# AC servo motor with timing pulley, 4.5 kW

**Who needs it**
- Builders and rebuilders of belt-driven machine axes buy it from dealers, often to replace a motor on an existing machine.
- A dealer's workshop must be able to change the encoder, shaft seal and pulley without disturbing the motor's bearings.

**Performance**
- 4.5 kW at 2,000 rpm (21.5 N m); 2,500 rpm at most
- 32 N m at stall for good; 70 N m for seconds
- 200 V three-phase amplifier, which stands in a cabinet
- Belt pull of 1,470 N across the shaft, with 490 N along it
- Bearings: 10,000 hours at that load and 2,000 rpm
- Horizontal axes only, so no holding brake

**Must fit**
- Machine face: 180 mm square, pilot bore 114.3 mm, four M12 screws on a 200 mm circle
- Belt: S8M, 50 mm wide, on 34 teeth, its middle 36 mm in front of the face
- Cables: MIL-DTL-5015 connectors, shell size 24 with four contacts for power, size 20 with 17 for the encoder. Supply both plugs on short cable tails.
- Amplifier's encoder input: 5 V, 2,000 lines a turn, index, and pole signals at power-up

**Size and mass**
- At most 220 mm behind the face
- Inside the 180 mm square, except on the connector side
- At most 28 kg with pulley and plugs; can be hung from a hoist

**Environment**
- 40 °C room, coolant splash and dust
- Mounted on a painted aluminium plate, 470 x 470 x 20 mm
- IP67 up to the connectors

**Business**
- 2,000 a year
- Factory cost of at most €700
- Tooling paid back within three years' sales

**Design reasoning**

**Torque inside a 180 mm square**

4.5 kW at 2,000 rpm is 21.5 N m, but 32 N m at stall is the harder case: the winding gives off more than twice the heat and nothing moves the air. The 70 N m peak sizes the magnets and the key.

An induction motor is cheap and robust, but one of this power weighs about 30 kg before it has a pulley, against a limit of 28 kg. I take permanent magnets, which also spare the rotor its copper loss.

For the winding I compare distributed coils with one coil round each tooth. Distributed end turns stand about 35 mm out of the iron; coils on single teeth, with their insulators, need 14 mm. The difference at both ends is 42 mm, which would take this motor from 198 to 240 mm behind the face. The limit is 220 mm. So it gets twelve teeth, twelve coils and eight poles.

The square leaves room for a stator of 165 mm with a 96 mm bore. With a rotor of 94 mm over the magnets and 80 mm of iron, 32 N m asks for a shear of 32 / (2π x 0.047² x 0.08) = 29 kPa at the rotor's surface, which is reasonable without a fan. A 0.4 mm glass band holds the magnets and leaves 0.6 mm of air.

Each coil has 82 turns of 1.18 mm wire, 18.8 m long. Four in parallel make a phase of 0.0172 x 18.8 / 1.09 / 4 = 0.074 ohm, cold. I estimate 1.02 N m per ampere, so with a little saturation stall takes 32 A and loses 3 x 32² x 0.074 x 1.4 = about 320 W when hot. At 2,500 rpm the same constant gives about 154 V between lines at no load, which leaves some of the 200 V for the drop in the winding.

Twelve teeth against eight poles cog every 15 degrees. The magnets therefore stand in two rows, 7.5 degrees apart. The same core sheet serves both rows, turned over for the second.

**Iron, castings and the cost aim**

A motor needs 160 stator sheets, or 320,000 a year, so a progressive die pays for itself where laser cutting would not. The flux turns at 133 Hz at rated speed, which calls for 0.5 mm M400-50A electrical steel. The rotor's core sees an almost steady flux, so it gets cheaper DC01, 1 mm thick.

The frame could be an extruded tube with a separate flange. That adds a sealed joint between pilot and stator bore, and the power connector would still need a bolted-on box. I cast flange, body and connector pedestal in one piece of A356. At 2,000 a year a gravity die is easier to pay back than a pressure die. It asks for draft, and for 1.2 mm of stock on the machined faces. The pedestal's rear corners hold more metal than the wall that feeds them, so the die chills them.

The body is cross-shaped, to let M12 screws into the four corners. There are 11 mm from a screw's axis to the body's wall: a small 20 mm washer fits, an ordinary 24 mm one does not.

The stator is shrunk in, 0.22 mm oversize. Aluminium outgrows steel by 1.57 µm a kelvin at this diameter, so 0.09 mm is left at 100 °C. With 5 mm of wall and a friction of 0.1 that still holds some 800 N m, so the stack needs no key. A dog-point screw only clocks it as it drops in.

**What the belt does to the shaft**

The belt runs 54 mm in front of the front bearing's middle, and the bearings are 120.5 mm apart. The front one carries 1,470 x 174.5 / 120.5 = 2,130 N. With 490 N outward and 160 N of preload the equivalent load is about 2.4 kN. A 6208, rated near 29 kN, lasts (29 / 2.4)³ = 1,760 million turns, or 14,700 hours at 2,000 rpm. The slimmer 6008 would last about 3,000. A 6207 carries the rear; its outer ring slides against a wave washer, so that the frame can outgrow the shaft.

The C45 shaft is weakest in bending at the circlip groove, 37.5 mm across: 1,470 N x 45 mm / 5,180 mm³ = 13 MPa. A sharp groove may make that 65 MPa; C45 bears some 200, reversed. The key is 10 x 8 x 50. At 70 N m it presses on its keyway with 4,000 N / (3 x 40 mm) = 33 MPa.

The peak has a catch. On a pitch radius of 43.3 mm, 70 N m is a difference of 1,617 N between the belt's two sides, so the shaft then sees more than 1,470 N. Even 2,400 N puts only 3.5 kN on the front bearing and 21 MPa in the groove. That stays open: the buyer must say how hard the belt is set and how often peaks come.

**An encoder that must not feel the shaft grow**

The disc runs 0.1 mm above a fixed mask. If the disc sat on the shaft and the mask on the bracket, 158 mm of aluminium would outgrow the steel by about 0.11 mm over 70 K, and the two would touch. So the encoder has its own two 6802 bearings on a hub, and a flat leaf spring keeps its body from turning while it follows the shaft in other directions. A flat on the shaft allows only one position of the hub, and slots in the spring trim the zero by about 3.5 degrees each way.

**Water and wires**

O-rings seal bracket and cover, nitrile gaskets seal both receptacles, and a 40 x 62 x 7 lip seal runs on the shaft, whose track must yet be specified as hardened. The threads open to the outside are blind. Ordinary plugs would let coolant splash reach the 200 V contacts, so both plugs are sealed: a rubber ring lies between plug and receptacle, and the clamp's neck squeezes a rubber bushing onto the cable all round. Three 4 mm² leads pass through a lined slot into the pedestal; the earth lead is screwed to its floor. The power receptacle's flange bears on bare metal round its gasket, and so is earthed too. Nine thin wires run to the encoder board in a loop, so the cover can be laid aside before the harness is unplugged.

**Building it and opening it again**

The front bearing goes into the empty frame, and a keeper ring is screwed over it from inside. The frame is heated and takes the wound stator. The finished rotor is drawn into the front bearing; circlip, seal, bracket, encoder and cover follow, and the pulley comes last.

For service, one M8 screw frees the pulley, and the seal is then open from the front. The encoder comes off with four cover screws, a plug, two ear screws and a hub screw. Its zero is set again with the rotor locked by a current.

**Against the brief**

- 21.5 and 32 N m for good: to be tested. I estimate 126 °C in the winding at stall, with a hot spot of 141 °C, against 155 °C for class F. On a bright plate the stall rating has no margin left, and there is no temperature sensor: one must go into the winding before release, or the rating drop there.
- 70 N m for seconds: to be tested, at an estimated 78 A.
- 2,500 rpm on 200 V: met at no load, 154 V; under load to be tested.
- 1,470 N and 490 N, steady: met, by the groove's stress and the bearing's life. Belt pull at peak torque exceeds this, as said.
- 10,000 hours: met by calculation, 14,700; the grease's life is to be tested.
- Machine face and pulley: met; pilot 114.28, holes on 200, belt middle 6 + 60 / 2 = 36 mm. The belt's edge runs 11 mm from the face, inside the 20 mm plate: the buyer must confirm a cut-out.
- Connectors: met, 24 with 4 contacts and 20 with 17. Cable tails: missed; the encoder's ends 2 mm inside its bushing and must be lengthened.
- Encoder signals: to be tested, once detector and line drivers, not yet modelled, are on the board.
- 220 mm: met, 198 over the encoder plug's clamp screw.
- 180 mm square: met at nominal size; the flange is 180 and the body 178.5 across. The cast flange needs a minus tolerance.
- 28 kg: met by estimate, 24.5. Two M8 eyebolts, rated 80 kg each, take the hoist.
- IP67 up to the connectors: to be tested, with the sealed plugs on. Whoever joins the cable tails to the machine's cables must seal those joints too, or coolant can creep along the wires to the contacts.
- Workshop service: met, with a puller at hand and a DC supply for the encoder's zero.
- €700 and tooling payback: not costed; quotes must come in first. Gravity dies, DC01 in the rotor, one sheet for both rows and catalogue bearings, pulley and connectors serve them.

design.py (build123d, millimetres) builds the pieces and their assembly, and ends with product, the parts list, where each made piece names the folder of its shop programs. Its other words: bodies: what moves as one, the first standing still; joins: how the copies of a body hold; joints: a tree, each at 0 in the pose drawn; cables: drawn only; order: each copy with the way it comes from, and how far; show: about six seconds of the product at work; stands: false if it is held, hung or bolted down; mounted: what a wall, door or bench holds; yearly: how many are made in a year; spec: the ratings, loads, sizes and flows of such a product; drives: what moves each axis. Part 1 of 3:

FILE: design.py
"""AC servo motor, 4.5 kW at 2000 rpm, 180 mm flange, with an S8M timing pulley.

Heights named ..._Z run along the shaft from the mounting face toward the encoder. The connectors point to -y.
"""
from collections import namedtuple
from math import cos, hypot, radians, sin, sqrt, tan

from build123d import *


# ---------------------------------------------------------------- general
STOCK = 1.2  # on the machined faces of gravity die castings
LEAD = 0.5  # lead-in chamfer
PITCH = {2.5: 0.45, 3: 0.5, 4: 0.7, 6: 1.0, 8: 1.25}  # ISO coarse threads
CLEARANCE = {2.5: 2.9, 3: 3.4, 4: 4.5, 6: 6.6, 8: 9.0}
DRILL_POINT = 140
RUN_OUT, SHORT_RUN_OUT = 3, 1.6  # pitches of drilled hole under a blind thread
GASKET_T, GASKET_GAP = 1.0, 0.85  # nitrile sheet, squeezed 15%
CORD, GLAND_W, GLAND_DEPTH = 1.5, 2.1, 1.15  # O-rings and their grooves

# ---------------------------------------------------------------- frame
FLANGE_W, FLANGE_T, FLANGE_CORNERS_D, FLANGE_R, FLANGE_DRAFT = 180, 16, 228, 3, 1
MOUNT_PCD, MOUNT_D = 200, 13.5  # for four M12 cap screws ISO 4762 on small washers ISO 7092, which the corner recesses clear
PILOT_D, PILOT_H = 114.28, 3  # 114.3 h7
FRAME_L = 144
BODY_W, ARM_W, BARREL_D, ARM_R, RECESS_R, BODY_DRAFT = 178.5, 119, 178, 4, 6, 0.7
REAR_INSET = (FRAME_L - FLANGE_T) * tan(radians(BODY_DRAFT))
STATOR_BORE, STATOR_LEDGE_D = 165, 160
REGISTER_D, REGISTER_DEPTH = 166, 6
WEB_T, HUB_D, RIB_T, RIB_Z, FRAME_RIBS = 7, 101, 5, 19, 8
FACE_RECESS_D, FACE_RECESS_Z = (74, 104), 1.5
SEAL_D, SEAL_W, SEAL_LIP_D, SEAL_LIP_T = 62, 7, 56, 2  # DIN 3760 40 x 62 x 7; the spread circlip passes the lip behind it
RELIEF_D = 70  # the bearing's shoulder touches its outer ring only
TIE_BOLTS = [(sx * 78, sy * 49) for sx, sy in ((1, 1), (-1, 1), (-1, -1), (1, -1))]  # M6
TIE_THREAD = 14
DOWEL_AT, DOWEL_D, DOWEL_HOLE_D, DOWEL_L, DOWEL_IN = (49, 78), 5, 5.3, 12, 8
EYEBOLTS, EYE_TURNS = [(-50, 63), (50, 108)], (78, 108)  # x, height; angle of the ring
EYE_SEAT_Y, EYE_SEAT_D, EYE_THREAD, EYE_WASHER_T = 87.5, 17, 15.5, 1.6
PEDESTAL_Z, PEDESTAL_W, PEDESTAL_FOOT_Y, PEDESTAL_Y, PEDESTAL_R, PEDESTAL_BLEND, PEDESTAL_DRAFT = 118, 50, 88, 118.4, 3, 1.5, 3
PEDESTAL_BORE, PEDESTAL_CORE_DRAFT, SEAT_Y, SEAT_D = 37.5, 2, 87.2, 34  # the terminal room and its milled floor
GASKET_RECESS_D, PEDESTAL_THREAD = 44, 10  # the receptacle bears on bare metal round its gasket, and so is earthed; blind M3
LEAD_SLOT_Z, LEAD_SLOT_W, LEAD_SLOT_H, LEAD_SLOT_R = 128, 20, 14, 6
GROMMET_T, GROMMET_L, GROMMET_OUT = 1, 7, 0.7
EARTH_AT, EARTH_TURN = (-12, 116), -55  # x, height; M4
GUIDE_SCREW_Z, GUIDE_SCREW_L, DOG_D, DOG_L = 111, 4, 2.8, 3  # DIN 922 M4: its dog clocks the stator as that drops into the hot frame
LABEL_Z, LABEL_W, LABEL_H, FOIL_T = 56, 32, 21, 0.2
NAMEPLATE_Z, NAMEPLATE_W, NAMEPLATE_H = 80, 36, 70

# ---------------------------------------------------------------- bearings (ISO 15)
Bearing = namedtuple("Bearing", "bore outside width inner_land outer_land edge ball")
FRONT_BEARING, FRONT_BEARING_Z = Bearing(40, 80, 18, 52.5, 69, 1, 12), 9  # 6208
REAR_BEARING, REAR_BEARING_Z = Bearing(35, 72, 17, 47, 62, 1, 11), 130  # 6207
ENCODER_BEARING = Bearing(15, 24, 5, 17.9, 21.4, 0.3, 0)  # 6802
KEEPER_Z = FRONT_BEARING_Z + FRONT_BEARING.width
HUB_Z = KEEPER_Z - 0.2  # the keeper bears on the outer ring
KEEPER_D, KEEPER_BORE, KEEPER_T, KEEPER_PCD, KEEPER_SCREWS, KEEPER_THREAD = 95, 72, 3, 88, 4, 10.5
WAVE_D, WAVE_BORE, WAVE_T, WAVE_GAP, WAVE_SQUEEZE, WAVES = 71, 63, 0.6, 3, 0.3, 4  # 5.5 high when free, about 160 N as fitted

# ---------------------------------------------------------------- stator
TEETH, POLES = 12, 8
STACK_Z, STACK_L, SHEET_T = 38, 80, 0.5
SHEETS = round(STACK_L / SHEET_T)
STATOR_D, STATOR_ID = STATOR_BORE + 0.22, 96  # shrink fit: 0.09 of it is left at 100 C, and it lets go at 160 C
TOOTH_W, SLOT_TOP, SLOT_BOTTOM, SLOT_R = 15, 50, 74, 0.5
LANE = 3.4  # for the winding needle, 2.5 thick: free through the slot's mouth, between the cheeks and between the finished coils
HALF_PITCH = 180 / TEETH
PEG_R, PEG_HOLE_D, PEG_D, PEG_L = 76.5, 3.2, 3, 4
WELD_GROOVES, WELD_GROOVE_D, WELD_GROOVE_R = 6, 6, 83.5
NOTCH_W, NOTCH_R = DOG_D + 0.1, SEAT_Y - GUIDE_SCREW_L - DOG_L - 0.3
LINER_T, LINER_R, LINER_OUT = 0.25, 0.3, 3  # liners and wedges stand past the iron at both ends
LINER_L = STACK_L + 2 * LINER_OUT
WEDGE_T, WEDGE_W = 0.8, 10.2
BARRIER_T, BARRIER_L = 0.25, 100
COIL_IN, COIL_OUT, COIL_GAP, END_TURN_H = 51, 73.8, 0.05, 8
CAP_H, CAP_R, CAP_WALL, CHEEK_DRAFT, CHEEK_GAP = 4.5, 1.5, 1.6, 1, 0.8
INNER_CHEEK, OUTER_CHEEK = (1.4, 9.5), (1.6, 14)  # thick, high
FOOT_W, FOOT_T, FOOT_R = 7, 2, 79.2
LEAD_D, JUMPER_R, STAR_R = 3.2, (65.5, 61, 56.5), 70  # sleeved leads; the tracks of the three phases and of the star point on the rear end turns
ARCH_R, ARCH_Z = (53.3, 63, 73.5), 147  # slack of the phase leads: foot, top and end of their arch

# ---------------------------------------------------------------- rotor
CORE_D, CORE_BORE, CORE_HOLE_D, CORE_HOLE_PCD = 84, 48, 8, 66
CORE_RIB_W, CORE_RIB_H, TONGUE_W, TONGUE_H = 1.6, 1, 5.9, 2.5
CORE_SHEET_T = 1
CORE_SHEETS = round(STACK_L / CORE_SHEET_T)
ROW_OFFSET = 7.5  # half a cogging period
MAGNET_T, MAGNET_EDGE, MAGNET_ARC, MAGNET_PLAY = 5, 1.8, 42.5, 0.3  # play at each end: no magnet is ever clamped
MAGNET_L = STACK_L / 2 - 2 * MAGNET_PLAY
ROTOR_D = CORE_D + 2 * MAGNET_T
BAND_T, PLATE_T, PLATE_BORE = 0.4, 4, CORE_BORE - 0.04  # brass grows more than the shaft
BALANCE_HOLES, BALANCE_PCD, BALANCE_D = 12, 80, 4

# ---------------------------------------------------------------- shaft
SHAFT_END_D, SHAFT_END_Z, SHOULDER_Z = 34.99, -65, -6  # 35 h6
TRACK_D, TRACK_END_Z = 39.96, 4.5
JOURNAL_OVER, HUB_JOURNAL_OVER, HUB_SLIDE = 0.012, 0.006, 0.02  # k5; the encoder's sprung inner ring slides
CIRCLIP_T, CIRCLIP_GROOVE_D, CIRCLIP_GROOVE_W = 1.75, 37.5, 1.85  # DIN 471 40
CIRCLIP_BACK, CIRCLIP_LUG, CIRCLIP_EYE_D, CIRCLIP_GAP = 4.4, 6, 2.5, 7.5
COLLAR_D, COLLAR_T = 54, 4
CORE_SEAT_D = CORE_BORE + 0.05
CORE_SEAT_END_Z = STACK_Z + STACK_L + PLATE_T + 2
FRONT_SHOULDER_D, REAR_SHOULDER_D, NECK_D = 48, 42, 20
STUB_D, STUB_Z, STUB_L, STUB_THREAD = 9.98, 157, 12, 9
NECK_FLAT_X, NECK_FLAT_L = 5.5, 2.5  # in line with the tongues' slot: it fixes the encoder's hub to the magnets
KEY_W, KEY_H, KEY_L, KEY_Z, KEYSEAT_DEPTH, KEYWAY_DEPTH = 10, 8, 50, -37, 5, 3.3  # DIN 6885 A
TONGUE_SLOT_W, TONGUE_SLOT_DEPTH = 6, 3
END_THREAD, END_CENTRE_D, STUB_CENTRE_D = 25, 9, 4.8  # M8; 60 degree centres for grinding

# ---------------------------------------------------------------- pulley: S8M, 34 teeth, for a 50 mm belt
PULLEY_TEETH, PULLEY_D, PITCH_LINE = 34, 85.21, 0.686  # ISO 13050 type S; the belt's cords lie PITCH_LINE above the tips
GROOVE_W, GROOVE_DEPTH, FLANK_R, FLOOR_R, ROOT_R, TIP_R = 5.2, 2.83, 5.3, 4.04, 0.4, 0.75
PULLEY_L, PULLEY_FACE, PULLEY_BORE = 60, 53, 35
PULLEY_END = (PULLEY_L - PULLEY_FACE) / 2
PULLEY_Z = SHOULDER_Z - PULLEY_L
GUIDE_D, GUIDE_SEAT_D, GUIDE_T, GUIDE_FLAT_D, GUIDE_FLARE, GUIDE_BEND_R = 95, 76, 2, 85, 12, 3
STAKE_LIP, STAKE_T, STAKE_GROOVE_W, STAKE_GROOVE_DEPTH = 0.8, 1, 1.8, 0.92
END_WASHER_D, END_WASHER_T, END_SINK_D = 46, 8, 18
FACE_HEIGHT = END_WASHER_T - PULLEY_Z  # of the mounting face above the floor

# ---------------------------------------------------------------- rear bracket (heights from its joint face)
BRACKET_T, BRACKET_PAD_D, BRACKET_PAD_H, BRACKET_EDGE_R, BRACKET_DRAFT = 12, 154, 0.5, 2, 1.5
SPIGOT_D, SPIGOT_ID, SPIGOT_L, SPIGOT_GLAND_Z = REGISTER_D - 0.08, 153, 5.5, -3.8
BRACKET_WEB_Z, BRACKET_HUB_D, BRACKET_RIBS, BRACKET_RIB_Z = 6, 86, 6, -4
LUG_BOSS_Z = -2
BRACKET_HUB_Z = REAR_BEARING_Z - FRAME_L - 0.5
REAR_SEAT_D, NECK_BORE = REAR_BEARING.outside + 0.02, NECK_D + 1  # the outer ring slides
REAR_SEAT_Z = REAR_BEARING_Z + REAR_BEARING.width + WAVE_GAP - FRAME_L
TIE_SEAT_Z, TIE_SEAT_D = 5, 11
COVER_BORE = 122
COVER_SPIGOT_D, COVER_SPIGOT_ID, COVER_SPIGOT_H, COVER_GLAND_Z = COVER_BORE - 0.08, 112, 5, 1.2
ENCODER_RING_D, ENCODER_RING_H = (86, 103), 3

# ---------------------------------------------------------------- encoder cover (heights from its mouth)
COVER_Z = FRAME_L + BRACKET_T
COVER_D, COVER_H, COVER_TOP_T, COVER_DRAFT, COVER_EDGE_R = 131, 36, 3, 1, 1.5
FIN_D, FIN_W, FIN_H, FIN_STEP = 135, 3, 32, 15
LUG_ANGLE, LUG_R, LUG_W, LUG_H, LUG_FLARE, LUG_SCREW_R = 37.5, 74.5, 10, 34, 35, 68.5
LUG_ANGLES = [LUG_ANGLE, 180 - LUG_ANGLE, 180 + LUG_ANGLE, -LUG_ANGLE]
LUG_SEAT_Z, LUG_SEAT_D, LUG_THREAD = 13, 7.5, 8.5  # M4
BOSS_W, BOSS_H, BOSS_Y, BOSS_BACK_Y, BOSS_R, BOSS_AXIS_Z = 41, 40, 72.5, 47, 4, 20
BOSS_BORE, BOSS_BORE_Y, BOSS_THREAD = 29.5, 51, 6

# ---------------------------------------------------------------- encoder (heights from the leaf spring's top)
LEAF_T, LEAF_Z = 0.5, COVER_Z + ENCODER_RING_H
LEAF_HUB_D, LEAF_RING_D = (27.1, 39), 72
BLADE_W, BLADE_L, SLIT_W, SLIT_R, POST_W, SHOULDER_W = 1, 26, 1, 0.4, 4, 5
LEAF_EAR_R, LEAF_EAR_W, LEAF_EAR_Y, LEAF_SLOT_L = 47, 18, 51.5, 9  # the slots trim the zero by 3.5 degrees each way
LEAF_PCD, LEAF_SCREWS, LEAF_THREAD, EAR_THREAD = 33, 4, 5, 6
ENCODER_Z = LEAF_Z + LEAF_T
ENCODER_D, ENCODER_FOOT_H, ENCODER_RIM_Z, ENCODER_PILOT_D, ENCODER_PILOT_H = 70, 7.5, 11.5, 27, 0.8
ENCODER_SEAT_Z, ENCODER_SHOULDER_D = 13.5, 22
PRELOAD_D, PRELOAD_BORE, PRELOAD_T, PRELOAD_GAP, PRELOAD_SQUEEZE, PRELOAD_WAVES = 19, 15.2, 0.2, 1, 0.2, 3  # 1.7 high when free, about 14 N as fitted
ENCODER_BEARING_Z = (ENCODER_SEAT_Z - 2 * ENCODER_BEARING.width - PRELOAD_GAP, ENCODER_SEAT_Z - ENCODER_BEARING.width)
CLIP_T, CLIP_W, CLIP_GROOVE_W = 1.2, 1.75, 1.3  # plain snap rings without lugs, BR 24 and WR 15
BORE_CLIP_GROOVE_D, BORE_CLIP_Z = 24.8, ENCODER_BEARING_Z[0] - CLIP_T
HUB_CLIP_GROOVE_D, HUB_CLIP_Z = 14.4, BORE_CLIP_Z - 0.3  # clear of the sprung inner ring
CHAMBER_D, CHAMBER_Z, BOARD_Z, BOARD_RIM_H = 54, 14.5, 19, 1
TRACK_R, LAMP_Z, LAMP_HOLE_D, LAMP_SEAT_D = 22.5, 8.5, 4.8, 5.6
LAMP_D, LAMP_H, LAMP_FLANGE_D, LAMP_FLANGE_T, LAMP_LEG_L, LENS_H = 4.7, 5.5, 5.4, 0.5, 4, 1.2  # TO-46 with a collimating lens
MASK_W, MASK_L, MASK_T = 6, 8, 1.5
MASK_GAP = 0.1  # a gauge on the hub's flange sets it while the mask's glue cures; light within 2 degrees smears a tenth of a line across it
DISC_D, DISC_BORE, DISC_T, DISC_Z = 52, 17, 1, CHAMBER_Z + MASK_T + MASK_GAP
DISC_FLAT_X, FLAT_PLAY = 7.5, 0.05  # the index and the pole tracks are laid out from the flat in the disc's bore
HUB_BORE, HUB_NECK_D, HUB_FLANGE_D, HUB_FLANGE_T, HUB_TOP_Z, HUB_TONGUE_L = 10, 17.4, 26, 1.1, 18.3, 2
HUB_FOOT_Z, HUB_WEB_Z, HUB_SEAT_Z, HUB_SEAT_D = STUB_Z - ENCODER_Z, 11, 14.7, 8
BOARD_D, BOARD_T, BOARD_HOLE_D, BOARD_SCREW_D = 67.8, 1.6, 10, 3.2
BOARD_SCREW_R, BOARD_SCREW_ANGLES = 30.2, (90, 215, 325)
LAMP_PADS = [(22, 11.6), (22, 8)]
SOCKET_Y, SOCKET_WAYS, SOCKET_PITCH, SOCKET_SIZE = -28, 9, 1.25, (14.5, 4.1, 4.25)  # JST GH
LATCH_W, LATCH_T, BARB_L, BARB_H = 4, 0.5, 1, 0.35
LOOP_R, LOOP_ANGLES = (42, 54), (250, 220, 190)  # service loop of the harness

# ---------------------------------------------------------------- connectors: MIL-DTL-5015 receptacle, plug, clamp and bushing
# Lengths run outward from the face of the receptacle's flange.
Shell = namedtuple("Shell", "flange holes hole_d thread bore rear ring ring_end nut_end back back_end clamp_thread clamp clamp_end "
                            "saddle_at saddle_gap screws screw_d screw_l sleeve sleeve_bore sleeve_end pin_d turn hand")
POWER = Shell(flange=44.45, holes=34.93, hole_d=3.7, thread=38.1, bore=33.6, rear=35, ring=43.6, ring_end=23, nut_end=36, back=39.5, back_end=47,
              clamp_thread=36.5, clamp=39.7, clamp_end=64, saddle_at=71, saddle_gap=5.5, screws=34, screw_d=4, screw_l=30,
              sleeve=23.6, sleeve_bore=19, sleeve_end=115, pin_d=3.6, turn=-7, hand=1)  # shell size 24
SIGNAL = Shell(flange=38.1, holes=29.36, hole_d=3.1, thread=31.75, bore=27.3, rear=28.5, ring=37.3, ring_end=21, nut_end=29, back=34, back_end=39,
               clamp_thread=30.2, clamp=35, clamp_end=54, saddle_at=60, saddle_gap=4, screws=27.4, screw_d=3, screw_l=28,
               sleeve=19, sleeve_bore=15.8, sleeve_end=107, pin_d=1.6, turn=53, hand=-1)  # shell size 20
MS_FLANGE_T, MS_FLANGE_R, MS_REAR_L, MS_PITCH = 3.2, 4.5, 6, 1.411
MS_RING_AT, MS_MOUTH, MS_INSERT_AT, MS_PIN_L, MS_CUP_L, MS_PLUG_INSERT_END = 7, 17, 3.5, 11, 6, 24
MS_COLLAR = (MS_MOUTH + GASKET_GAP, MS_MOUTH + GASKET_GAP + 1.5)  # the plug's collar, with room for the joint seal in front of it
MS_KEY_W, MS_KEY_H = 2.4, 1.2
KNURLS, KNURL_DEPTH = 96, 0.45
SADDLE_H, SADDLE_T, EAR_W, EAR_T, CLAMP_EAR_T = 9, 3, 8.8, 6.5, 4.5
SLEEVE_FLANGE_T, CLAMP_LIP_T = 2, 2
POWER_PIN_R, POWER_CORE_R, POWER_CORE_D, POWER_COPPER_D = 8.5, 4.8, 6, 3.4
CUP_SLEEVE_T, CUP_SLEEVE_LAP = 0.5, 8  # shrunk over each solder cup and the insulation of its core
POWER_CABLE_END, POWER_JACKET_T, TIE_AT, TIE_W, TIE_T = 134, 1.6, 123, 2.5, 1
SIGNAL_PIN_RINGS = ((10, 11), (4.8, 6))  # radius, count
SIGNAL_WIRE_RINGS, SIGNAL_WIRE_D, SIGNAL_WIRE_END = (4.4, 2), 1.8, 104
INNER_SLEEVE_BORE, INNER_SLEEVE_END = 13, 103
LARGE_WASHER, SPRING_WASHER, LOCK_WASHER = (9, 3.2, 0.8), (5.6, 3.1, 0.8), (8, 4.3, 0.5)  # outside, bore, thickness when tight
CLAMP_WASHER_T = 0.9
POWER_Y = PEDESTAL_Y + MS_FLANGE_T
SIGNAL_Y, SIGNAL_Z = BOSS_Y + GASKET_GAP + MS_FLANGE_T, COVER_Z + BOSS_AXIS_Z

# ---------------------------------------------------------------- JIS B 1168 eyebolt M8
EYE_D, EYE_BORE, EYE_CENTRE, EYE_COLLAR_D, EYE_COLLAR_H, EYE_SHANK = 32.6, 20, 17, 16, 5, 15

UP = (Align.CENTER, Align.CENTER, Align.MIN)
DOWN = (Align.CENTER, Align.CENTER, Align.MAX)
BESIDE = (Align.MIN, Align.CENTER, Align.MIN)


# ================================================================ shared features
def polar(r, angle):
    return r * cos(radians(angle)), r * sin(radians(angle))


def lean(height, angle):
    return height * tan(radians(angle))


def square(side):
    return [(sx * side / 2, sy * side / 2) for sx, sy in ((1, 1), (-1, 1), (-1, -1), (1, -1))]


def mirrored(points):
    """The way back along the other side of the x axis."""
    return [(p[0], -p[1], *p[2:]) for p in points[::-1]]


def outline(points, plane=Plane.XY):
    """A closed sketch through points; a third number rounds that corner."""
    with BuildSketch() as sketch:
        corners = [p[:2] for p in points]
        area = sum(a[0] * b[1] - b[0] * a[1] for a, b in zip(corners, corners[1:] + corners[:1]))
        Polygon(*(corners if area > 0 else corners[::-1]), align=None)
        for x, y, radius in (p for p in points if len(p) > 2):
            fillet(sketch.vertices().sort_by_distance((x, y, 0))[0], radius)
    return plane * sketch.sketch


def section(points):
    """Half section for a revolve about z, from (diameter, z) or (diameter, z, corner radius)."""
    return outline([(p[0] / 2, *p[1:]) for p in points], Plane.XZ)


def ring_section(outside, bore, height, edge=0, z=0):
    if not edge:
        return section([(bore, z), (outside, z), (outside, z + height), (bore, z + height)])
    return section([(bore, z + edge), (bore + 2 * edge, z), (outside - 2 * edge, z), (outside, z + edge), (outside, z + height - edge),
                    (outside - 2 * edge, z + height), (bore + 2 * edge, z + height), (bore, z + height - edge)])


def drill_depth(d, thread, run_out=RUN_OUT):
    """Full-diameter depth of the hole under a blind thread."""
    return thread + run_out * PITCH[d]


def point_length(d):
    return d / 2 / tan(radians(DRILL_POINT / 2))


def centre_depth(d):
    return d / 2 / tan(radians(30))


def drilled(d, depth):
    """What a drill takes out, from z = 0 downward."""
    with BuildPart() as hole:
        revolve(section([(0, 0), (d, 0), (d, -depth), (0, -depth - point_length(d))]), Axis.Z)
    return hole.part


def tap_drill(d):
    return {2.5: 2.05, 3: 2.5, 4: 3.3, 6: 5.0, 8: 6.8}[d]


def tapped(d, thread, run_out=RUN_OUT):
    """A blind tapped hole, from z = 0 downward."""
    with BuildPart() as hole:
        Cylinder(d / 2, thread, align=DOWN)
        add(drilled(tap_drill(d), drill_depth(d, thread, run_out)))
    return hole.part


def front_plane(y, z=0):
    """Looks out of the connector side at distance y from the axis; its own y runs along the shaft."""
    return Plane((0, -y, z), x_dir=(1, 0, 0), z_dir=(0, -1, 0))


def body_outline(inset=0):
    """The cross-shaped body with its four round corner recesses."""
    with BuildSketch() as sketch:
        Rectangle(BODY_W - 2 * inset, ARM_W - 2 * inset)
        Rectangle(ARM_W - 2 * inset, BODY_W - 2 * inset)
        Circle(BARREL_D / 2 - inset)
        fillet([v for v in sketch.vertices() if hypot(v.X, v.Y) > BARREL_D / 2 + 1], ARM_R - inset)
        fillet([v for v in sketch.vertices() if hypot(v.X, v.Y) < BARREL_D / 2 - inset + 0.1], RECESS_R + inset)
    return sketch.sketch


def rib(r0, r1, z0, z1):
    """A drafted radial rib along +x, from its root at z0 to its round crest at z1."""
    root = RIB_T / 2 + lean(abs(z1 - z0), 3)
    with BuildPart() as part:
        extrude(outline([(-root, z0), (root, z0), (RIB_T / 2, z1, 1.5), (-RIB_T / 2, z1, 1.5)], Plane.YZ.offset(r0)), r1 - r0, dir=(1, 0, 0))
    return part.part


# ================================================================ housing
SEAL_FLOOR_Z = SEAL_W - PILOT_H
RELIEF_Z = SEAL_FLOOR_Z + SEAL_LIP_T
KEEPER_HOLES = [polar(KEEPER_PCD / 2, 45 + 360 * k / KEEPER_SCREWS) for k in range(KEEPER_SCREWS)]
FRAME_BORE = [(SEAL_D + 2 * LEAD, -PILOT_H), (SEAL_D, 1 - PILOT_H), (SEAL_D, SEAL_FLOOR_Z), (SEAL_LIP_D, SEAL_FLOOR_Z), (SEAL_LIP_D, RELIEF_Z),
              (RELIEF_D, RELIEF_Z), (RELIEF_D, FRONT_BEARING_Z), (FRONT_BEARING.outside, FRONT_BEARING_Z), (FRONT_BEARING.outside, HUB_Z - LEAD),
              (FRONT_BEARING.outside + 2 * LEAD, HUB_Z), (HUB_D + 4, HUB_Z), (HUB_D + 4, STACK_Z), (STATOR_BORE, STACK_Z),
              (STATOR_BORE, FRAME_L - REGISTER_DEPTH - 1), (REGISTER_D, FRAME_L - REGISTER_DEPTH), (REGISTER_D, FRAME_L - 1.2), (REGISTER_D + 1, FRAME_L)]


def frame_casting():
    top, hub_top, pilot_end = FRAME_L + STOCK, HUB_Z + STOCK, -PILOT_H - STOCK
    core_top = STATOR_BORE - 2 * STOCK
    core_bottom = core_top - 2 * lean(top - STACK_Z, BODY_DRAFT)
    seat = FRONT_BEARING.outside - 2 * STOCK
    with BuildPart() as casting:
        # flange, body and pilot
        with BuildSketch(Plane.XY.offset(-STOCK)) as flange:
            Rectangle(FLANGE_W, FLANGE_W)
            Circle(FLANGE_CORNERS_D / 2, mode=Mode.INTERSECT)
            fillet(flange.vertices(), FLANGE_R)
        extrude(amount=FLANGE_T + STOCK, taper=FLANGE_DRAFT)
        extrude(Plane.XY.offset(FLANGE_T) * body_outline(), top - FLANGE_T, taper=BODY_DRAFT)
        revolve(section([(0, pilot_end), (PILOT_D + 2 * STOCK, pilot_end), (PILOT_D + 2 * STOCK + 0.4, -STOCK), (0, -STOCK)]), Axis.Z)
        # pedestal for the power receptacle, blended into the flat, and its terminal room
        foot = PEDESTAL_W + 2 * lean(PEDESTAL_FOOT_Y - SEAT_Y, PEDESTAL_DRAFT)
        with BuildSketch(front_plane(SEAT_Y, PEDESTAL_Z)):
            RectangleRounded(foot, foot, PEDESTAL_R)
        extrude(amount=PEDESTAL_Y + STOCK - SEAT_Y, taper=PEDESTAL_DRAFT)
        fillet(casting.edges(Select.NEW), PEDESTAL_BLEND)
        room = PEDESTAL_Y - SEAT_Y
        with Locations(front_plane(SEAT_Y + STOCK, PEDESTAL_Z)):
            add(revolve(section([(0, 0), (PEDESTAL_BORE - 2 * lean(room, PEDESTAL_CORE_DRAFT), 0, 1.5), (PEDESTAL_BORE, room), (0, room)]), Axis.Z, mode=Mode.PRIVATE),
                mode=Mode.SUBTRACT)
        # room for the stator and the front end turns
        revolve(section([(0, top), (core_top, top), (core_bottom, STACK_Z + STOCK), (STATOR_LEDGE_D + 0.2, STACK_Z + STOCK),
                         (STATOR_LEDGE_D - 2, WEB_T, 4), (HUB_D + 2, WEB_T, 4), (HUB_D, hub_top), (seat, hub_top),
                         (seat - 1.2, FRONT_BEARING_Z + STOCK, 1), (RELIEF_D - 2 * STOCK, FRONT_BEARING_Z + STOCK), (RELIEF_D - 3 * STOCK, RELIEF_Z + STOCK, 1),
                         (SEAL_LIP_D - 2 * STOCK, RELIEF_Z + STOCK), (SEAL_LIP_D - 3 * STOCK, SEAL_FLOOR_Z - STOCK),
                         (SEAL_D - 3 * STOCK, SEAL_FLOOR_Z - STOCK, 1), (SEAL_D - 2 * STOCK, pilot_end), (0, pilot_end)]), Axis.Z, mode=Mode.SUBTRACT)
        # recess in the pilot
        inner, outer = FACE_RECESS_D
        revolve(section([(inner - 1, pilot_end), (outer + 1, pilot_end), (outer, FACE_RECESS_Z, 2), (inner, FACE_RECESS_Z, 2)]), Axis.Z, mode=Mode.SUBTRACT)
        # ribs from hub to wall
        with PolarLocations(0, FRAME_RIBS):
            add(rib(HUB_D / 2 - 2, STATOR_LEDGE_D / 2 + 1, WEB_T - 1, RIB_Z))
    return casting.part


def make_frame():
    with BuildPart() as frame:
        add(frame_casting())
        # turned: mounting face and pilot, bores, rear face
        revolve(section([(0, -PILOT_H), *FRAME_BORE, (2 * FLANGE_W, FRAME_L), (2 * FLANGE_W, FRAME_L + 2), (0, FRAME_L + 2)]), Axis.Z, mode=Mode.SUBTRACT)
        revolve(section([(0, -PILOT_H - 2), (2 * FLANGE_W, -PILOT_H - 2), (2 * FLANGE_W, 0), (PILOT_D, 0), (PILOT_D, LEAD - PILOT_H),
                         (PILOT_D - 2 * LEAD, -PILOT_H), (0, -PILOT_H)]), Axis.Z, mode=Mode.SUBTRACT)
        # mounting holes and the keeper's screws
        with PolarLocations(MOUNT_PCD / 2, 4, 45):
            Cylinder(MOUNT_D / 2, FLANGE_T, align=UP, mode=Mode.SUBTRACT)
        with Locations(*[(*p, HUB_Z) for p in KEEPER_HOLES]):
            add(tapped(4, KEEPER_THREAD), mode=Mode.SUBTRACT)
        # the bracket's screws and dowel
        with Locations(*[(x, y, FRAME_L) for x, y in TIE_BOLTS]):
            add(tapped(6, TIE_THREAD), mode=Mode.SUBTRACT)
        with Locations((*DOWEL_AT, FRAME_L)):
            add(drilled(DOWEL_D, DOWEL_IN + 1), mode=Mode.SUBTRACT)
        # top of the pedestal: land, recess for the gasket, the receptacle's screws
        with Locations(front_plane(PEDESTAL_Y, PEDESTAL_Z)):
            Box(PEDESTAL_W, PEDESTAL_W, 2 * STOCK, align=UP, mode=Mode.SUBTRACT)
            Cylinder(GASKET_RECESS_D / 2, GASKET_GAP, align=DOWN, mode=Mode.SUBTRACT)
            with Locations(*square(POWER.holes)):
                add(tapped(3, PEDESTAL_THREAD), mode=Mode.SUBTRACT)
        # its floor: bare seat, slot for the leads, earth screw and the stator's guide screw
        with BuildSketch(front_plane(SEAT_Y, PEDESTAL_Z)):
            Circle(SEAT_D / 2)
        extrude(amount=10, mode=Mode.SUBTRACT)
        with BuildSketch(front_plane(SEAT_Y)):
            with Locations((0, LEAD_SLOT_Z)):
                RectangleRounded(LEAD_SLOT_W, LEAD_SLOT_H, LEAD_SLOT_R)
            with Locations(EARTH_AT, (0, GUIDE_SCREW_Z)):
                Circle(4 / 2)
        extrude(amount=10, both=True, mode=Mode.SUBTRACT)
        # eyebolts
        with Locations(*[front_plane(EYE_SEAT_Y).location * Pos(x, z) for x, z in EYEBOLTS]):
            Cylinder(EYE_SEAT_D / 2, 3, align=UP, mode=Mode.SUBTRACT)
            add(tapped(8, EYE_THREAD, SHORT_RUN_OUT), mode=Mode.SUBTRACT)
    return frame.part


SPIGOT_PROFILE = [(SPIGOT_D - 2 * LEAD, -SPIGOT_L), (SPIGOT_D, LEAD - SPIGOT_L), (SPIGOT_D, 0)]
COVER_SPIGOT_TOP = BRACKET_T + COVER_SPIGOT_H


def bracket_casting():
    pad, hub_end, spigot_end = BRACKET_T + STOCK, BRACKET_HUB_Z - STOCK, -SPIGOT_L - STOCK
    ring_top, spigot_top = BRACKET_T + ENCODER_RING_H + STOCK, COVER_SPIGOT_TOP + STOCK
    ring_in, ring_out = ENCODER_RING_D
    seat = REAR_SEAT_D - 2 * STOCK
    with BuildPart() as casting:
        extrude(Plane.XY.offset(-STOCK) * body_outline(REAR_INSET), BRACKET_T - BRACKET_PAD_H + STOCK, taper=BRACKET_DRAFT)
        fillet(casting.edges().group_by(Axis.Z)[-1], BRACKET_EDGE_R)
        # rear: pad, spigot for the cover, ring for the encoder
        revolve(section([(0, 0), (BRACKET_PAD_D + 1, 0), (BRACKET_PAD_D, pad), (COVER_SPIGOT_D + 3 * STOCK, pad), (COVER_SPIGOT_D + 2 * STOCK, spigot_top),
                         (COVER_SPIGOT_ID + 1, spigot_top), (COVER_SPIGOT_ID, BRACKET_T, 1.5), (ring_out + 1, BRACKET_T, 1.5), (ring_out, ring_top),
                         (ring_in, ring_top), (ring_in - 1, BRACKET_T, 1.5), (0, BRACKET_T)]), Axis.Z)
        # front: spigot for the frame, dish and bearing hub
        revolve(section([(0, spigot_end), (SPIGOT_D + 2 * STOCK, spigot_end), (SPIGOT_D + 3 * STOCK, -STOCK), (0, -STOCK)]), Axis.Z)
        revolve(section([(0, spigot_end), (SPIGOT_ID + 1, spigot_end), (SPIGOT_ID - 1, BRACKET_WEB_Z, 3), (0, BRACKET_WEB_Z)]), Axis.Z, mode=Mode.SUBTRACT)
        revolve(section([(seat, hub_end), (BRACKET_HUB_D - 1, hub_end), (BRACKET_HUB_D + 1, BRACKET_WEB_Z, 3), (BRACKET_HUB_D + 10, BRACKET_WEB_Z),
                         (BRACKET_HUB_D + 10, BRACKET_WEB_Z + 1), (0, BRACKET_WEB_Z + 1), (0, REAR_SEAT_Z - STOCK), (seat - 1.4, REAR_SEAT_Z - STOCK, 1)]), Axis.Z)
        with PolarLocations(0, BRACKET_RIBS):
            add(rib(BRACKET_HUB_D / 2 - 2, SPIGOT_ID / 2 + 2, BRACKET_WEB_Z + 1, BRACKET_RIB_Z))
        with Locations(*[(*polar(LUG_SCREW_R, a), BRACKET_WEB_Z + 1) for a in LUG_ANGLES]):  # bosses keep the cover's threads blind
            Cone(5, 5.5, BRACKET_WEB_Z + 1 - LUG_BOSS_Z, align=DOWN)
        revolve(section([(0, 0), (NECK_BORE - 3 * STOCK, 0), (NECK_BORE - 2 * STOCK, pad), (0, pad)]), Axis.Z, mode=Mode.SUBTRACT)
    return casting.part


def make_rear_bracket():
    ring_in, ring_out = ENCODER_RING_D
    ring_top = BRACKET_T + ENCODER_RING_H
    with BuildPart() as bracket:
        add(bracket_casting())
        # turned in one chucking: joint face, spigot, bearing seat
        revolve(section([(0, BRACKET_HUB_Z - 2), (2 * FLANGE_W, BRACKET_HUB_Z - 2), (2 * FLANGE_W, 0), *SPIGOT_PROFILE[::-1],
                         (BRACKET_HUB_D + 4, -SPIGOT_L), (BRACKET_HUB_D + 4, BRACKET_HUB_Z), (REAR_SEAT_D + 2 * LEAD, BRACKET_HUB_Z),
                         (REAR_SEAT_D, BRACKET_HUB_Z + LEAD), (REAR_SEAT_D, REAR_SEAT_Z), (NECK_BORE, REAR_SEAT_Z), (NECK_BORE, ring_top), (0, ring_top)]),
                Axis.Z, mode=Mode.SUBTRACT)
        revolve(ring_section(SPIGOT_D + 1, SPIGOT_D - 2 * GLAND_DEPTH, GLAND_W, z=SPIGOT_GLAND_Z), Axis.Z, mode=Mode.SUBTRACT)
        # turned from the rear: pad, spigot and encoder ring
        revolve(section([(0, ring_top), (ring_out + 4, ring_top), (ring_out + 4, COVER_SPIGOT_TOP), (COVER_SPIGOT_D - 2 * LEAD, COVER_SPIGOT_TOP),
                         (COVER_SPIGOT_D, COVER_SPIGOT_TOP - LEAD), (COVER_SPIGOT_D, BRACKET_T), (BRACKET_PAD_D + 4, BRACKET_T),
                         (BRACKET_PAD_D + 4, COVER_SPIGOT_TOP + 2), (0, COVER_SPIGOT_TOP + 2)]), Axis.Z, mode=Mode.SUBTRACT)
        revolve(ring_section(COVER_SPIGOT_D + 1, COVER_SPIGOT_D - 2 * GLAND_DEPTH, GLAND_W, z=BRACKET_T + COVER_GLAND_Z), Axis.Z, mode=Mode.SUBTRACT)
        # holes
        with Locations(*TIE_BOLTS):
            Cylinder(CLEARANCE[6] / 2, BRACKET_T, align=UP, mode=Mode.SUBTRACT)
            with Locations((0, 0, TIE_SEAT_Z)):
                Cylinder(TIE_SEAT_D / 2, BRACKET_T, align=UP, mode=Mode.SUBTRACT)
        with Locations(Pos(*DOWEL_AT) * Rot(180, 0, 0)):
            add(drilled(DOWEL_HOLE_D, DOWEL_L - DOWEL_IN + 2), mode=Mode.SUBTRACT)
        with Locations(*[(*polar(LUG_SCREW_R, a), BRACKET_T) for a in LUG_ANGLES]):
            add(tapped(4, LUG_THREAD), mode=Mode.SUBTRACT)
        with Locations((0, LEAF_EAR_R, ring_top), (0, -LEAF_EAR_R, ring_top)):
            add(tapped(3, EAR_THREAD), mode=Mode.SUBTRACT)
    return bracket.part


COVER_CORE_D = COVER_BORE - 2 * STOCK
COVER_MOUTH = [(COVER_BORE + 1, 0), (COVER_BORE, 1), (COVER_BORE, COVER_SPIGOT_H + LEAD), (COVER_BORE - 4, COVER_SPIGOT_H + 2.5)]


def cover_outside():
    """Barrel, fins, screw lugs and connector boss, before anything is cored out."""
    lug_root = COVER_D / 2 - 4
    lug_half = LUG_W / 2 + lean(LUG_R - lug_root, LUG_FLARE)
    fins = [a for a in (FIN_STEP * (k + 0.5) for k in range(360 // FIN_STEP))
            if abs(a - 270) > FIN_STEP and all(abs(a - b % 360) > 1 for b in LUG_ANGLES)]
    base = Plane.XY.offset(-STOCK)
    with BuildPart() as body:
        revolve(section([(0, -STOCK), (COVER_D, -STOCK), (COVER_D - 2 * lean(COVER_H + STOCK, COVER_DRAFT), COVER_H, COVER_EDGE_R), (0, COVER_H)]), Axis.Z)
        with BuildSketch(base):
            with Locations(*[Rot(0, 0, a) * Pos(FIN_D / 2 - FIN_W, 0) for a in fins]):
                SlotOverall(2 * FIN_W, FIN_W)
        extrude(amount=FIN_H + STOCK, taper=COVER_DRAFT)
        for angle in LUG_ANGLES:
            lug = outline([(lug_root, -lug_half), (LUG_R, -LUG_W / 2, 2), (LUG_R, LUG_W / 2, 2), (lug_root, lug_half)], base.rotated((0, 0, angle)))
            extrude(lug, LUG_H + STOCK, taper=COVER_DRAFT)
        side = BOSS_W / 2 - lean(BOSS_H + STOCK, COVER_DRAFT)
        extrude(outline([(-BOSS_W / 2, -STOCK), (BOSS_W / 2, -STOCK), (side, BOSS_H, BOSS_R), (-side, BOSS_H, BOSS_R)], front_plane(BOSS_BACK_Y)),
                BOSS_Y + 2 * STOCK - BOSS_BACK_Y, dir=(0, -1, 0))
        # draft on the back of the boss and on its face
        extrude(outline([(-BOSS_BACK_Y, COVER_H), (-BOSS_BACK_Y - 1, BOSS_H + 1), (1 - BOSS_BACK_Y, BOSS_H + 1), (1 - BOSS_BACK_Y, COVER_H)], Plane.YZ),
                BOSS_W, both=True, mode=Mode.SUBTRACT)
        face = BOSS_Y + 2 * STOCK
        extrude(outline([(-face, -STOCK), (STOCK - face, BOSS_H + 1), (-face - 1, BOSS_H + 1), (-face - 1, -STOCK)], Plane.YZ), BOSS_W / 2 + 0.5, both=True, mode=Mode.SUBTRACT)
    return body.part


def cover_core():
    ceiling = COVER_H - COVER_TOP_T
    with BuildPart() as core:
        revolve(section([(0, -STOCK), (COVER_CORE_D + 0.6, -STOCK), (COVER_CORE_D + 0.6 - 2 * lean(ceiling + STOCK, 1.8), ceiling, 2), (0, ceiling)]), Axis.Z)
    return core.part


def cover_side_core():
    """The way for the harness through the boss."""
    depth = BOSS_Y + 3 * STOCK - BOSS_BORE_Y
    with BuildPart() as core:
        with Locations(front_plane(BOSS_BORE_Y, BOSS_AXIS_Z)):
            Cone(BOSS_BORE / 2 - lean(depth, 2), BOSS_BORE / 2, depth, align=UP)
    return core.part


def cover_casting():
    with BuildPart() as casting:
        add(cover_outside())
        add(cover_core(), mode=Mode.SUBTRACT)
        add(cover_side_core(), mode=Mode.SUBTRACT)
    return casting.part


def make_encoder_cover():
    with BuildPart() as cover:
        add(cover_casting())
        revolve(section([(0, -2), (2 * COVER_D, -2), (2 * COVER_D, 0), *COVER_MOUTH, (0, COVER_MOUTH[-1][1])]), Axis.Z, mode=Mode.SUBTRACT)
        with Locations(*[polar(LUG_SCREW_R, a) for a in LUG_ANGLES]):
            Cylinder(CLEARANCE[4] / 2, LUG_SEAT_Z, align=UP, mode=Mode.SUBTRACT)
            with Locations((0, 0, LUG_SEAT_Z)):
                Cylinder(LUG_SEAT_D / 2, COVER_H, align=UP, mode=Mode.SUBTRACT)
        with Locations(front_plane(BOSS_Y, BOSS_AXIS_Z)):
            Box(2 * BOSS_W, 2 * BOSS_H, 3, align=UP, mode=Mode.SUBTRACT)
            with Locations(*square(SIGNAL.holes)):
                add(tapped(3, BOSS_THREAD), mode=Mode.SUBTRACT)
    return cover.part


POWER_GASKET_D = (PEDESTAL_BORE, GASKET_RECESS_D - LEAD)
ENCODER_GASKET_W, ENCODER_GASKET_R, ENCODER_GASKET_BORE = SIGNAL.flange + 1.2, 3, SIGNAL.rear + 0.5


def make_power_gasket():
    with BuildPart() as gasket:
        revolve(ring_section(POWER_GASKET_D[1], POWER_GASKET_D[0], GASKET_T), Axis.Z)
    return gasket.part


def make_encoder_gasket():
    with BuildPart() as gasket:
        with BuildSketch():
            RectangleRounded(ENCODER_GASKET_W, ENCODER_GASKET_W, ENCODER_GASKET_R)
            Circle(ENCODER_GASKET_BORE / 2, mode=Mode.SUBTRACT)
            with Locations(*square(SIGNAL.holes)):
                Circle(CLEARANCE[3] / 2, mode=Mode.SUBTRACT)
        extrude(amount=GASKET_T)
    return gasket.part


def make_lead_grommet():
    """A short piece of hose that lines the slot."""
    with BuildPart() as grommet:
        with BuildSketch():
            RectangleRounded(LEAD_SLOT_W, LEAD_SLOT_H, LEAD_SLOT_R)
            RectangleRounded(LEAD_SLOT_W - 2 * GROMMET_T, LEAD_SLOT_H - 2 * GROMMET_T, LEAD_SLOT_R - GROMMET_T, mode=Mode.SUBTRACT)
        extrude(amount=-GROMMET_L)
    return grommet.part


def foil(width, height):
    with BuildPart() as part:
        with BuildSketch():
            RectangleRounded(width, height, 1)
        extrude(amount=FOIL_T)
    return part.part


def make_caution_label():
    return foil(LABEL_W, LABEL_H)


def make_nameplate():
    return foil(NAMEPLATE_W, NAMEPLATE_H)


# ================================================================ stator
def slot_half(radius):
    """Half the width of a slot at that distance along its middle."""
    return lean(radius, HALF_PITCH) - TOOTH_W / 2 / cos(radians(HALF_PITCH))


def slot_points():
    """One slot about +x, from inside the bore."""
    half = [(STATOR_ID / 2 - 2, LANE / 2, 0.3), (SLOT_TOP, LANE / 2, 0.3), (SLOT_TOP, slot_half(SLOT_TOP), 0.3), (SLOT_BOTTOM, slot_half(SLOT_BOTTOM), SLOT_R)]
    return mirrored(half[::-1]) + half[::-1]


NOTCH = [(-NOTCH_W / 2, -NOTCH_R, 0.3), (-NOTCH_W / 2, -STATOR_D / 2 - 1, 0.3), (NOTCH_W / 2, -STATOR_D / 2 - 1, 0.3), (NOTCH_W / 2, -NOTCH_R, 0.3)]


def make_stator_lamination():
    with BuildPart() as lamination:
        with BuildSketch():
            Circle(STATOR_D / 2)
            Circle(STATOR_ID / 2, mode=Mode.SUBTRACT)
            with PolarLocations(0, TEETH, HALF_PITCH):
                add(outline(slot_points()), mode=Mode.SUBTRACT)
            with PolarLocations(PEG_R, TEETH):
                Circle(PEG_HOLE_D / 2, mode=Mode.SUBTRACT)
            with PolarLocations(WELD_GROOVE_R, WELD_GROOVES):
                Circle(WELD_GROOVE_D / 2, mode=Mode.SUBTRACT)
            add(outline(NOTCH), mode=Mode.SUBTRACT)
        extrude(amount=SHEET_T)
    return lamination.part


def liner_face(inset):
    """One face of the liner, from lip to lip."""
    top, bottom, flank, radius = SLOT_TOP + inset, SLOT_BOTTOM - inset, inset / cos(radians(HALF_PITCH)), LINER_R + LINER_T - inset
    half = [(top, LANE / 2), (top, slot_half(top) - flank, radius), (bottom, slot_half(bottom) - flank, radius)]
    return half + mirrored(half)


def make_slot_liner():
    """Lines the slot about +x all round, with a lip under each tooth's tip; past the iron it lies against the end insulators."""
    with BuildPart() as liner:
        extrude(outline(liner_face(0) + liner_face(LINER_T)[::-1]), LINER_L)
    return liner.part


def make_slot_wedge():
    with BuildPart() as wedge:
        Box(LINER_L, WEDGE_W, WEDGE_T, align=UP)
    return wedge.part


BARRIER_W = SLOT_BOTTOM - SLOT_TOP - 2 * LINER_T - WEDGE_T


def make_phase_barrier():
    """Folded to a U that fills the needle's lane; the fold lies on z = 0."""
    with BuildPart() as barrier:
        with BuildSketch(Plane.YZ):
            with Locations((0, BARRIER_W)):
                SlotOverall(2 * BARRIER_W, LANE, rotation=90)
                SlotOverall(2 * (BARRIER_W - BARRIER_T), LANE - 2 * BARRIER_T, rotation=90, mode=Mode.SUBTRACT)
                Rectangle(2 * LANE, 2 * BARRIER_W, align=(Align.CENTER, Align.MIN), mode=Mode.SUBTRACT)
        extrude(amount=BARRIER_L / 2, both=True)
    return barrier.part


def beside_tooth(radius, side):
    """Seen from the tooth along +x: the point at that distance along the next slot's middle, and so far from it toward the tooth."""
    (x, y), (along, across) = polar(radius, HALF_PITCH), polar(side, HALF_PITCH - 90)
    return x + along, y + across


def cheek_outline(start, end, gap):
    """A wall across the tooth, whose wings follow the top or the bottom of both slots."""
    half = [beside_tooth(start, slot_half(start)), beside_tooth(start, gap / 2), beside_tooth(end, gap / 2), beside_tooth(end, slot_half(end))]
    return outline(half + mirrored(half))

def make_end_insulator():
    """Caps the end of the tooth along +x and backs the liners; the coil is wound between its two cheeks."""
    with BuildPart() as insulator:
        side, start = TOOTH_W / 2 - lean(CAP_H, 2), SLOT_TOP - 1
        extrude(outline([(-TOOTH_W / 2, 0), (TOOTH_W / 2, 0), (side, CAP_H, CAP_R), (-side, CAP_H, CAP_R)], Plane.YZ.offset(start)),
                SLOT_BOTTOM + 1.4 - start, dir=(1, 0, 0))
        extrude(cheek_outline(SLOT_TOP - INNER_CHEEK[0], SLOT_TOP, LANE), INNER_CHEEK[1], taper=CHEEK_DRAFT)
        extrude(cheek_outline(SLOT_BOTTOM, SLOT_BOTTOM + OUTER_CHEEK[0], CHEEK_GAP), OUTER_CHEEK[1], taper=CHEEK_DRAFT)
        with BuildSketch():  # cored out on both sides of a rib
            with Locations(*[((SLOT_TOP + SLOT_BOTTOM) / 2, y * (TOOTH_W - CAP_WALL) / 4) for y in (1, -1)]):
                RectangleRounded(SLOT_BOTTOM - SLOT_TOP - CAP_WALL, (TOOTH_W - 3 * CAP_WALL) / 2, 1)
        extrude(amount=CAP_H - CAP_WALL, taper=3, mode=Mode.SUBTRACT)
        with BuildSketch():
            with Locations(((FOOT_R + SLOT_BOTTOM + 1) / 2, 0)):
                Rectangle(FOOT_R - SLOT_BOTTOM - 1, FOOT_W)
        extrude(amount=FOOT_T, taper=2)
        with Locations((PEG_R, 0)):
            Cone(PEG_D / 2 - 0.15, PEG_D / 2, PEG_L, align=DOWN)
    return insulator.part


COIL_BORE_W = TOOTH_W + 2 * (LINER_T + COIL_GAP)


def coil_build(x):
    """From the liner to the needle's lane."""
    return lean(x, HALF_PITCH) - LANE / 2 / cos(radians(HALF_PITCH)) - COIL_BORE_W / 2


def make_coil():
    """82 turns of one 1.18 mm wire, laid in six layers round the tooth along +x; drawn as the room that they have."""
    length = STACK_L + 2 * CAP_H
    with BuildPart() as coil:
        for x in (COIL_IN, COIL_OUT):
            with BuildSketch(Plane.YZ.offset(x)):
                RectangleRounded(COIL_BORE_W + 2 * coil_build(x), length + 2 * coil_build(x), CAP_R + coil_build(x))
        loft(ruled=True)
        with BuildSketch(Plane.YZ):
            RectangleRounded(COIL_BORE_W, length, CAP_R)
        extrude(amount=STATOR_D, mode=Mode.SUBTRACT)
        for side in (1, -1):  # the slots' bottoms
            Box(2 * (SLOT_BOTTOM - LINER_T - COIL_GAP), STATOR_D, length + 2 * END_TURN_H, rotation=(0, 0, side * HALF_PITCH), mode=Mode.INTERSECT)
    return coil.part


# ================================================================ rotor
CIRCLIP_Z = FRONT_BEARING_Z - CIRCLIP_GROOVE_W
COLLAR_Z = STACK_Z - PLATE_T - COLLAR_T
FRONT_JOURNAL_D, REAR_JOURNAL_D = FRONT_BEARING.bore + JOURNAL_OVER, REAR_BEARING.bore + JOURNAL_OVER
REAR_JOURNAL_END_Z = REAR_BEARING_Z + REAR_BEARING.width + LEAD
STUB_END_Z = STUB_Z + STUB_L
SHAFT_FRONT = [(SHAFT_END_D - 2, SHAFT_END_Z), (SHAFT_END_D, SHAFT_END_Z + 1), (SHAFT_END_D, SHOULDER_Z), (TRACK_D - 1, SHOULDER_Z), (TRACK_D, SHOULDER_Z + 1.5),
               (TRACK_D, TRACK_END_Z), (FRONT_JOURNAL_D, TRACK_END_Z + LEAD), (FRONT_JOURNAL_D, KEEPER_Z), (FRONT_SHOULDER_D, KEEPER_Z),
               (FRONT_SHOULDER_D, COLLAR_Z), (COLLAR_D - 2 * LEAD, COLLAR_Z), (COLLAR_D, COLLAR_Z + LEAD)]
SHAFT_REAR = [(STUB_D - 2 * LEAD, STUB_END_Z), (STUB_D, STUB_END_Z - LEAD), (STUB_D, STUB_Z), (NECK_D - 2 * LEAD, STUB_Z), (NECK_D, STUB_Z - LEAD),
              (NECK_D, REAR_JOURNAL_END_Z), (REAR_JOURNAL_D - 2 * LEAD, REAR_JOURNAL_END_Z), (REAR_JOURNAL_D, REAR_JOURNAL_END_Z - 1),
              (REAR_JOURNAL_D, REAR_BEARING_Z), (REAR_SHOULDER_D, REAR_BEARING_Z), (REAR_SHOULDER_D, CORE_SEAT_END_Z), (CORE_SEAT_D - 2 * LEAD, CORE_SEAT_END_Z),
              (CORE_SEAT_D, CORE_SEAT_END_Z - 1.5), (CORE_SEAT_D, COLLAR_Z + COLLAR_T), (COLLAR_D, COLLAR_Z + COLLAR_T)]
TONGUE_SLOT_Z = STACK_Z - TONGUE_SLOT_W / 2


def make_shaft():
    with BuildPart() as shaft:
        revolve(section([(0, SHAFT_END_Z), *SHAFT_FRONT, *SHAFT_REAR[::-1], (0, STUB_END_Z)]), Axis.Z)
        revolve(ring_section(COLLAR_D, CIRCLIP_GROOVE_D, CIRCLIP_GROOVE_W, z=CIRCLIP_Z), Axis.Z, mode=Mode.SUBTRACT)
        with BuildSketch(Plane.YZ.offset(PULLEY_BORE / 2 - KEYSEAT_DEPTH)):
            with Locations((0, KEY_Z)):
                SlotOverall(KEY_L, KEY_W, rotation=90)
        extrude(amount=KEY_H, mode=Mode.SUBTRACT)
        with BuildSketch(Plane.YZ.offset(CORE_BORE / 2 - TONGUE_SLOT_DEPTH)):
            with Locations((0, (TONGUE_SLOT_Z + CORE_SEAT_END_Z + TONGUE_SLOT_W / 2) / 2)):
                SlotOverall(CORE_SEAT_END_Z + TONGUE_SLOT_W / 2 - TONGUE_SLOT_Z, TONGUE_SLOT_W, rotation=90)
        extrude(amount=2 * TONGUE_SLOT_DEPTH, mode=Mode.SUBTRACT)
        with Locations((NECK_FLAT_X, 0, STUB_Z - NECK_FLAT_L)):
            Box(NECK_D, NECK_D, NECK_FLAT_L, align=BESIDE, mode=Mode.SUBTRACT)
        with Locations(Pos(0, 0, SHAFT_END_Z) * Rot(180, 0, 0)):
            add(tapped(8, END_THREAD), mode=Mode.SUBTRACT)
            Cone(0, END_CENTRE_D / 2, centre_depth(END_CENTRE_D), align=DOWN, mode=Mode.SUBTRACT)
        with Locations((0, 0, STUB_END_Z)):
            add(tapped(4, STUB_THREAD), mode=Mode.SUBTRACT)
            Cone(0, STUB_CENTRE_D / 2, centre_depth(STUB_CENTRE_D), align=DOWN, mode=Mode.SUBTRACT)
    return shaft.part


def make_rotor_lamination():
    """The poles stand half the row offset from the tongue, so that a sheet turned over carries the second row."""
    with BuildPart() as lamination:
        with BuildSketch():
            Circle(CORE_D / 2)
            with PolarLocations(CORE_D / 2, POLES, ROW_OFFSET / 2 + 180 / POLES):
                Rectangle(2 * CORE_RIB_H, CORE_RIB_W)
            with PolarLocations(CORE_HOLE_PCD / 2, POLES, ROW_OFFSET / 2):
                Circle(CORE_HOLE_D / 2, mode=Mode.SUBTRACT)
            Circle(CORE_BORE / 2, mode=Mode.SUBTRACT)
            with Locations((CORE_BORE / 2, 0)):
                RectangleRounded(2 * TONGUE_H, TONGUE_W, 0.5)
        extrude(amount=CORE_SHEET_T)
    return lamination.part


def make_magnet():
    """Crowned segment about +x."""
    seat, half = CORE_D / 2, MAGNET_ARC / 2
    with BuildPart() as magnet:
        with BuildSketch():
            with BuildLine():
                ThreePointArc(polar(seat, -half), (seat, 0), polar(seat, half))
                Line(polar(seat, half), polar(seat + MAGNET_EDGE, half))
                ThreePointArc(polar(seat + MAGNET_EDGE, half), (seat + MAGNET_T, 0), polar(seat + MAGNET_EDGE, -half))
                Line(polar(seat + MAGNET_EDGE, -half), polar(seat, -half))
            make_face()
        extrude(amount=MAGNET_L)
    return magnet.part


def make_balance_plate():
    with BuildPart() as plate:
        revolve(ring_section(ROTOR_D, PLATE_BORE, PLATE_T, LEAD), Axis.Z)
        with PolarLocations(BALANCE_PCD / 2, BALANCE_HOLES):  # take the balancing weights
            Cylinder(BALANCE_D / 2, PLATE_T, align=UP, mode=Mode.SUBTRACT)
    return plate.part


def make_retaining_band():
    with BuildPart() as band:
        revolve(ring_section(ROTOR_D + 2 * BAND_T, ROTOR_D + 0.04, STACK_L + 2 * (PLATE_T - LEAD)), Axis.Z)
    return band.part


def make_bearing_keeper():
    with BuildPart() as keeper:
        with BuildSketch():
            Circle(KEEPER_D / 2)
            Circle(KEEPER_BORE / 2, mode=Mode.SUBTRACT)
            with Locations(*KEEPER_HOLES):
                Circle(CLEARANCE[4] / 2, mode=Mode.SUBTRACT)
        extrude(amount=KEEPER_T)
    return keeper.part


def inner_ring(b):
    with BuildPart() as part:
        revolve(section([(b.bore, b.edge), (b.bore + 2 * b.edge, 0), (b.inner_land, 0), (b.inner_land, b.width), (b.bore + 2 * b.edge, b.width),
                         (b.bore, b.width - b.edge)]), Axis.Z)
        if b.ball:
            with Locations((0, 0, b.width / 2)):
                Torus((b.bore + b.outside) / 4, b.ball / 2 + 0.03, mode=Mode.SUBTRACT)
    return part.part


def outer_ring(b):
    """With balls, cage and both shields."""
    bore, shield = b.inner_land + 0.1, b.edge * 0.7
    with BuildPart() as part:
        revolve(section([(bore, shield), (b.outer_land, shield), (b.outer_land, 0), (b.outside - 2 * b.edge, 0), (b.outside, b.edge), (b.outside, b.width - b.edge),
                         (b.outside - 2 * b.edge, b.width), (b.outer_land, b.width), (b.outer_land, b.width - shield), (bore, b.width - shield)]), Axis.Z)
        if b.ball:
            with Locations((0, 0, b.width / 2)):
                Torus((b.bore + b.outside) / 4, b.ball / 2)
    return part.part


def make_front_bearing_inner():
    return inner_ring(FRONT_BEARING)


def make_front_bearing_outer():
    return outer_ring(FRONT_BEARING)


def make_rear_bearing_inner():
    return inner_ring(REAR_BEARING)


def make_rear_bearing_outer():
    return outer_ring(REAR_BEARING)


def make_shaft_circlip():
    """Widest at its back, with a lug and an eye on each side of the gap."""
    seat, offset, lug_angle = CIRCLIP_GROOVE_D / 2, CIRCLIP_BACK / 4, 17
    with BuildPart() as clip:
        with BuildSketch():
            with Locations((-offset, 0)):
                Circle(seat + CIRCLIP_BACK - offset)
            with PolarLocations(seat + CIRCLIP_LUG / 2, 2, -lug_angle, 4 * lug_angle):
                Circle(CIRCLIP_LUG / 2)
                Circle(CIRCLIP_EYE_D / 2, mode=Mode.SUBTRACT)
            Circle(seat, mode=Mode.SUBTRACT)
            with Locations((seat, 0)):
                Rectangle(2 * CIRCLIP_LUG, CIRCLIP_GAP, mode=Mode.SUBTRACT)
        extrude(amount=CIRCLIP_T)
    return clip.part


def wave_washer(outside, bore, thickness, height, waves):
    steps = [360 * k / (12 * waves) for k in range(12 * waves)]
    rims = [Edge.make_spline([Vector(*polar(d / 2, a), (height - thickness) * (1 - cos(radians(waves * a))) / 2) for a in steps], periodic=True) for d in (bore, outside)]
    with BuildPart() as washer:
        add(Solid.extrude(Face.make_surface_from_curves(*rims), Vector(0, 0, thickness)))
    return washer.part


def make_wave_washer():
    return wave_washer(WAVE_D, WAVE_BORE, WAVE_T, WAVE_GAP + WAVE_SQUEEZE, WAVES)
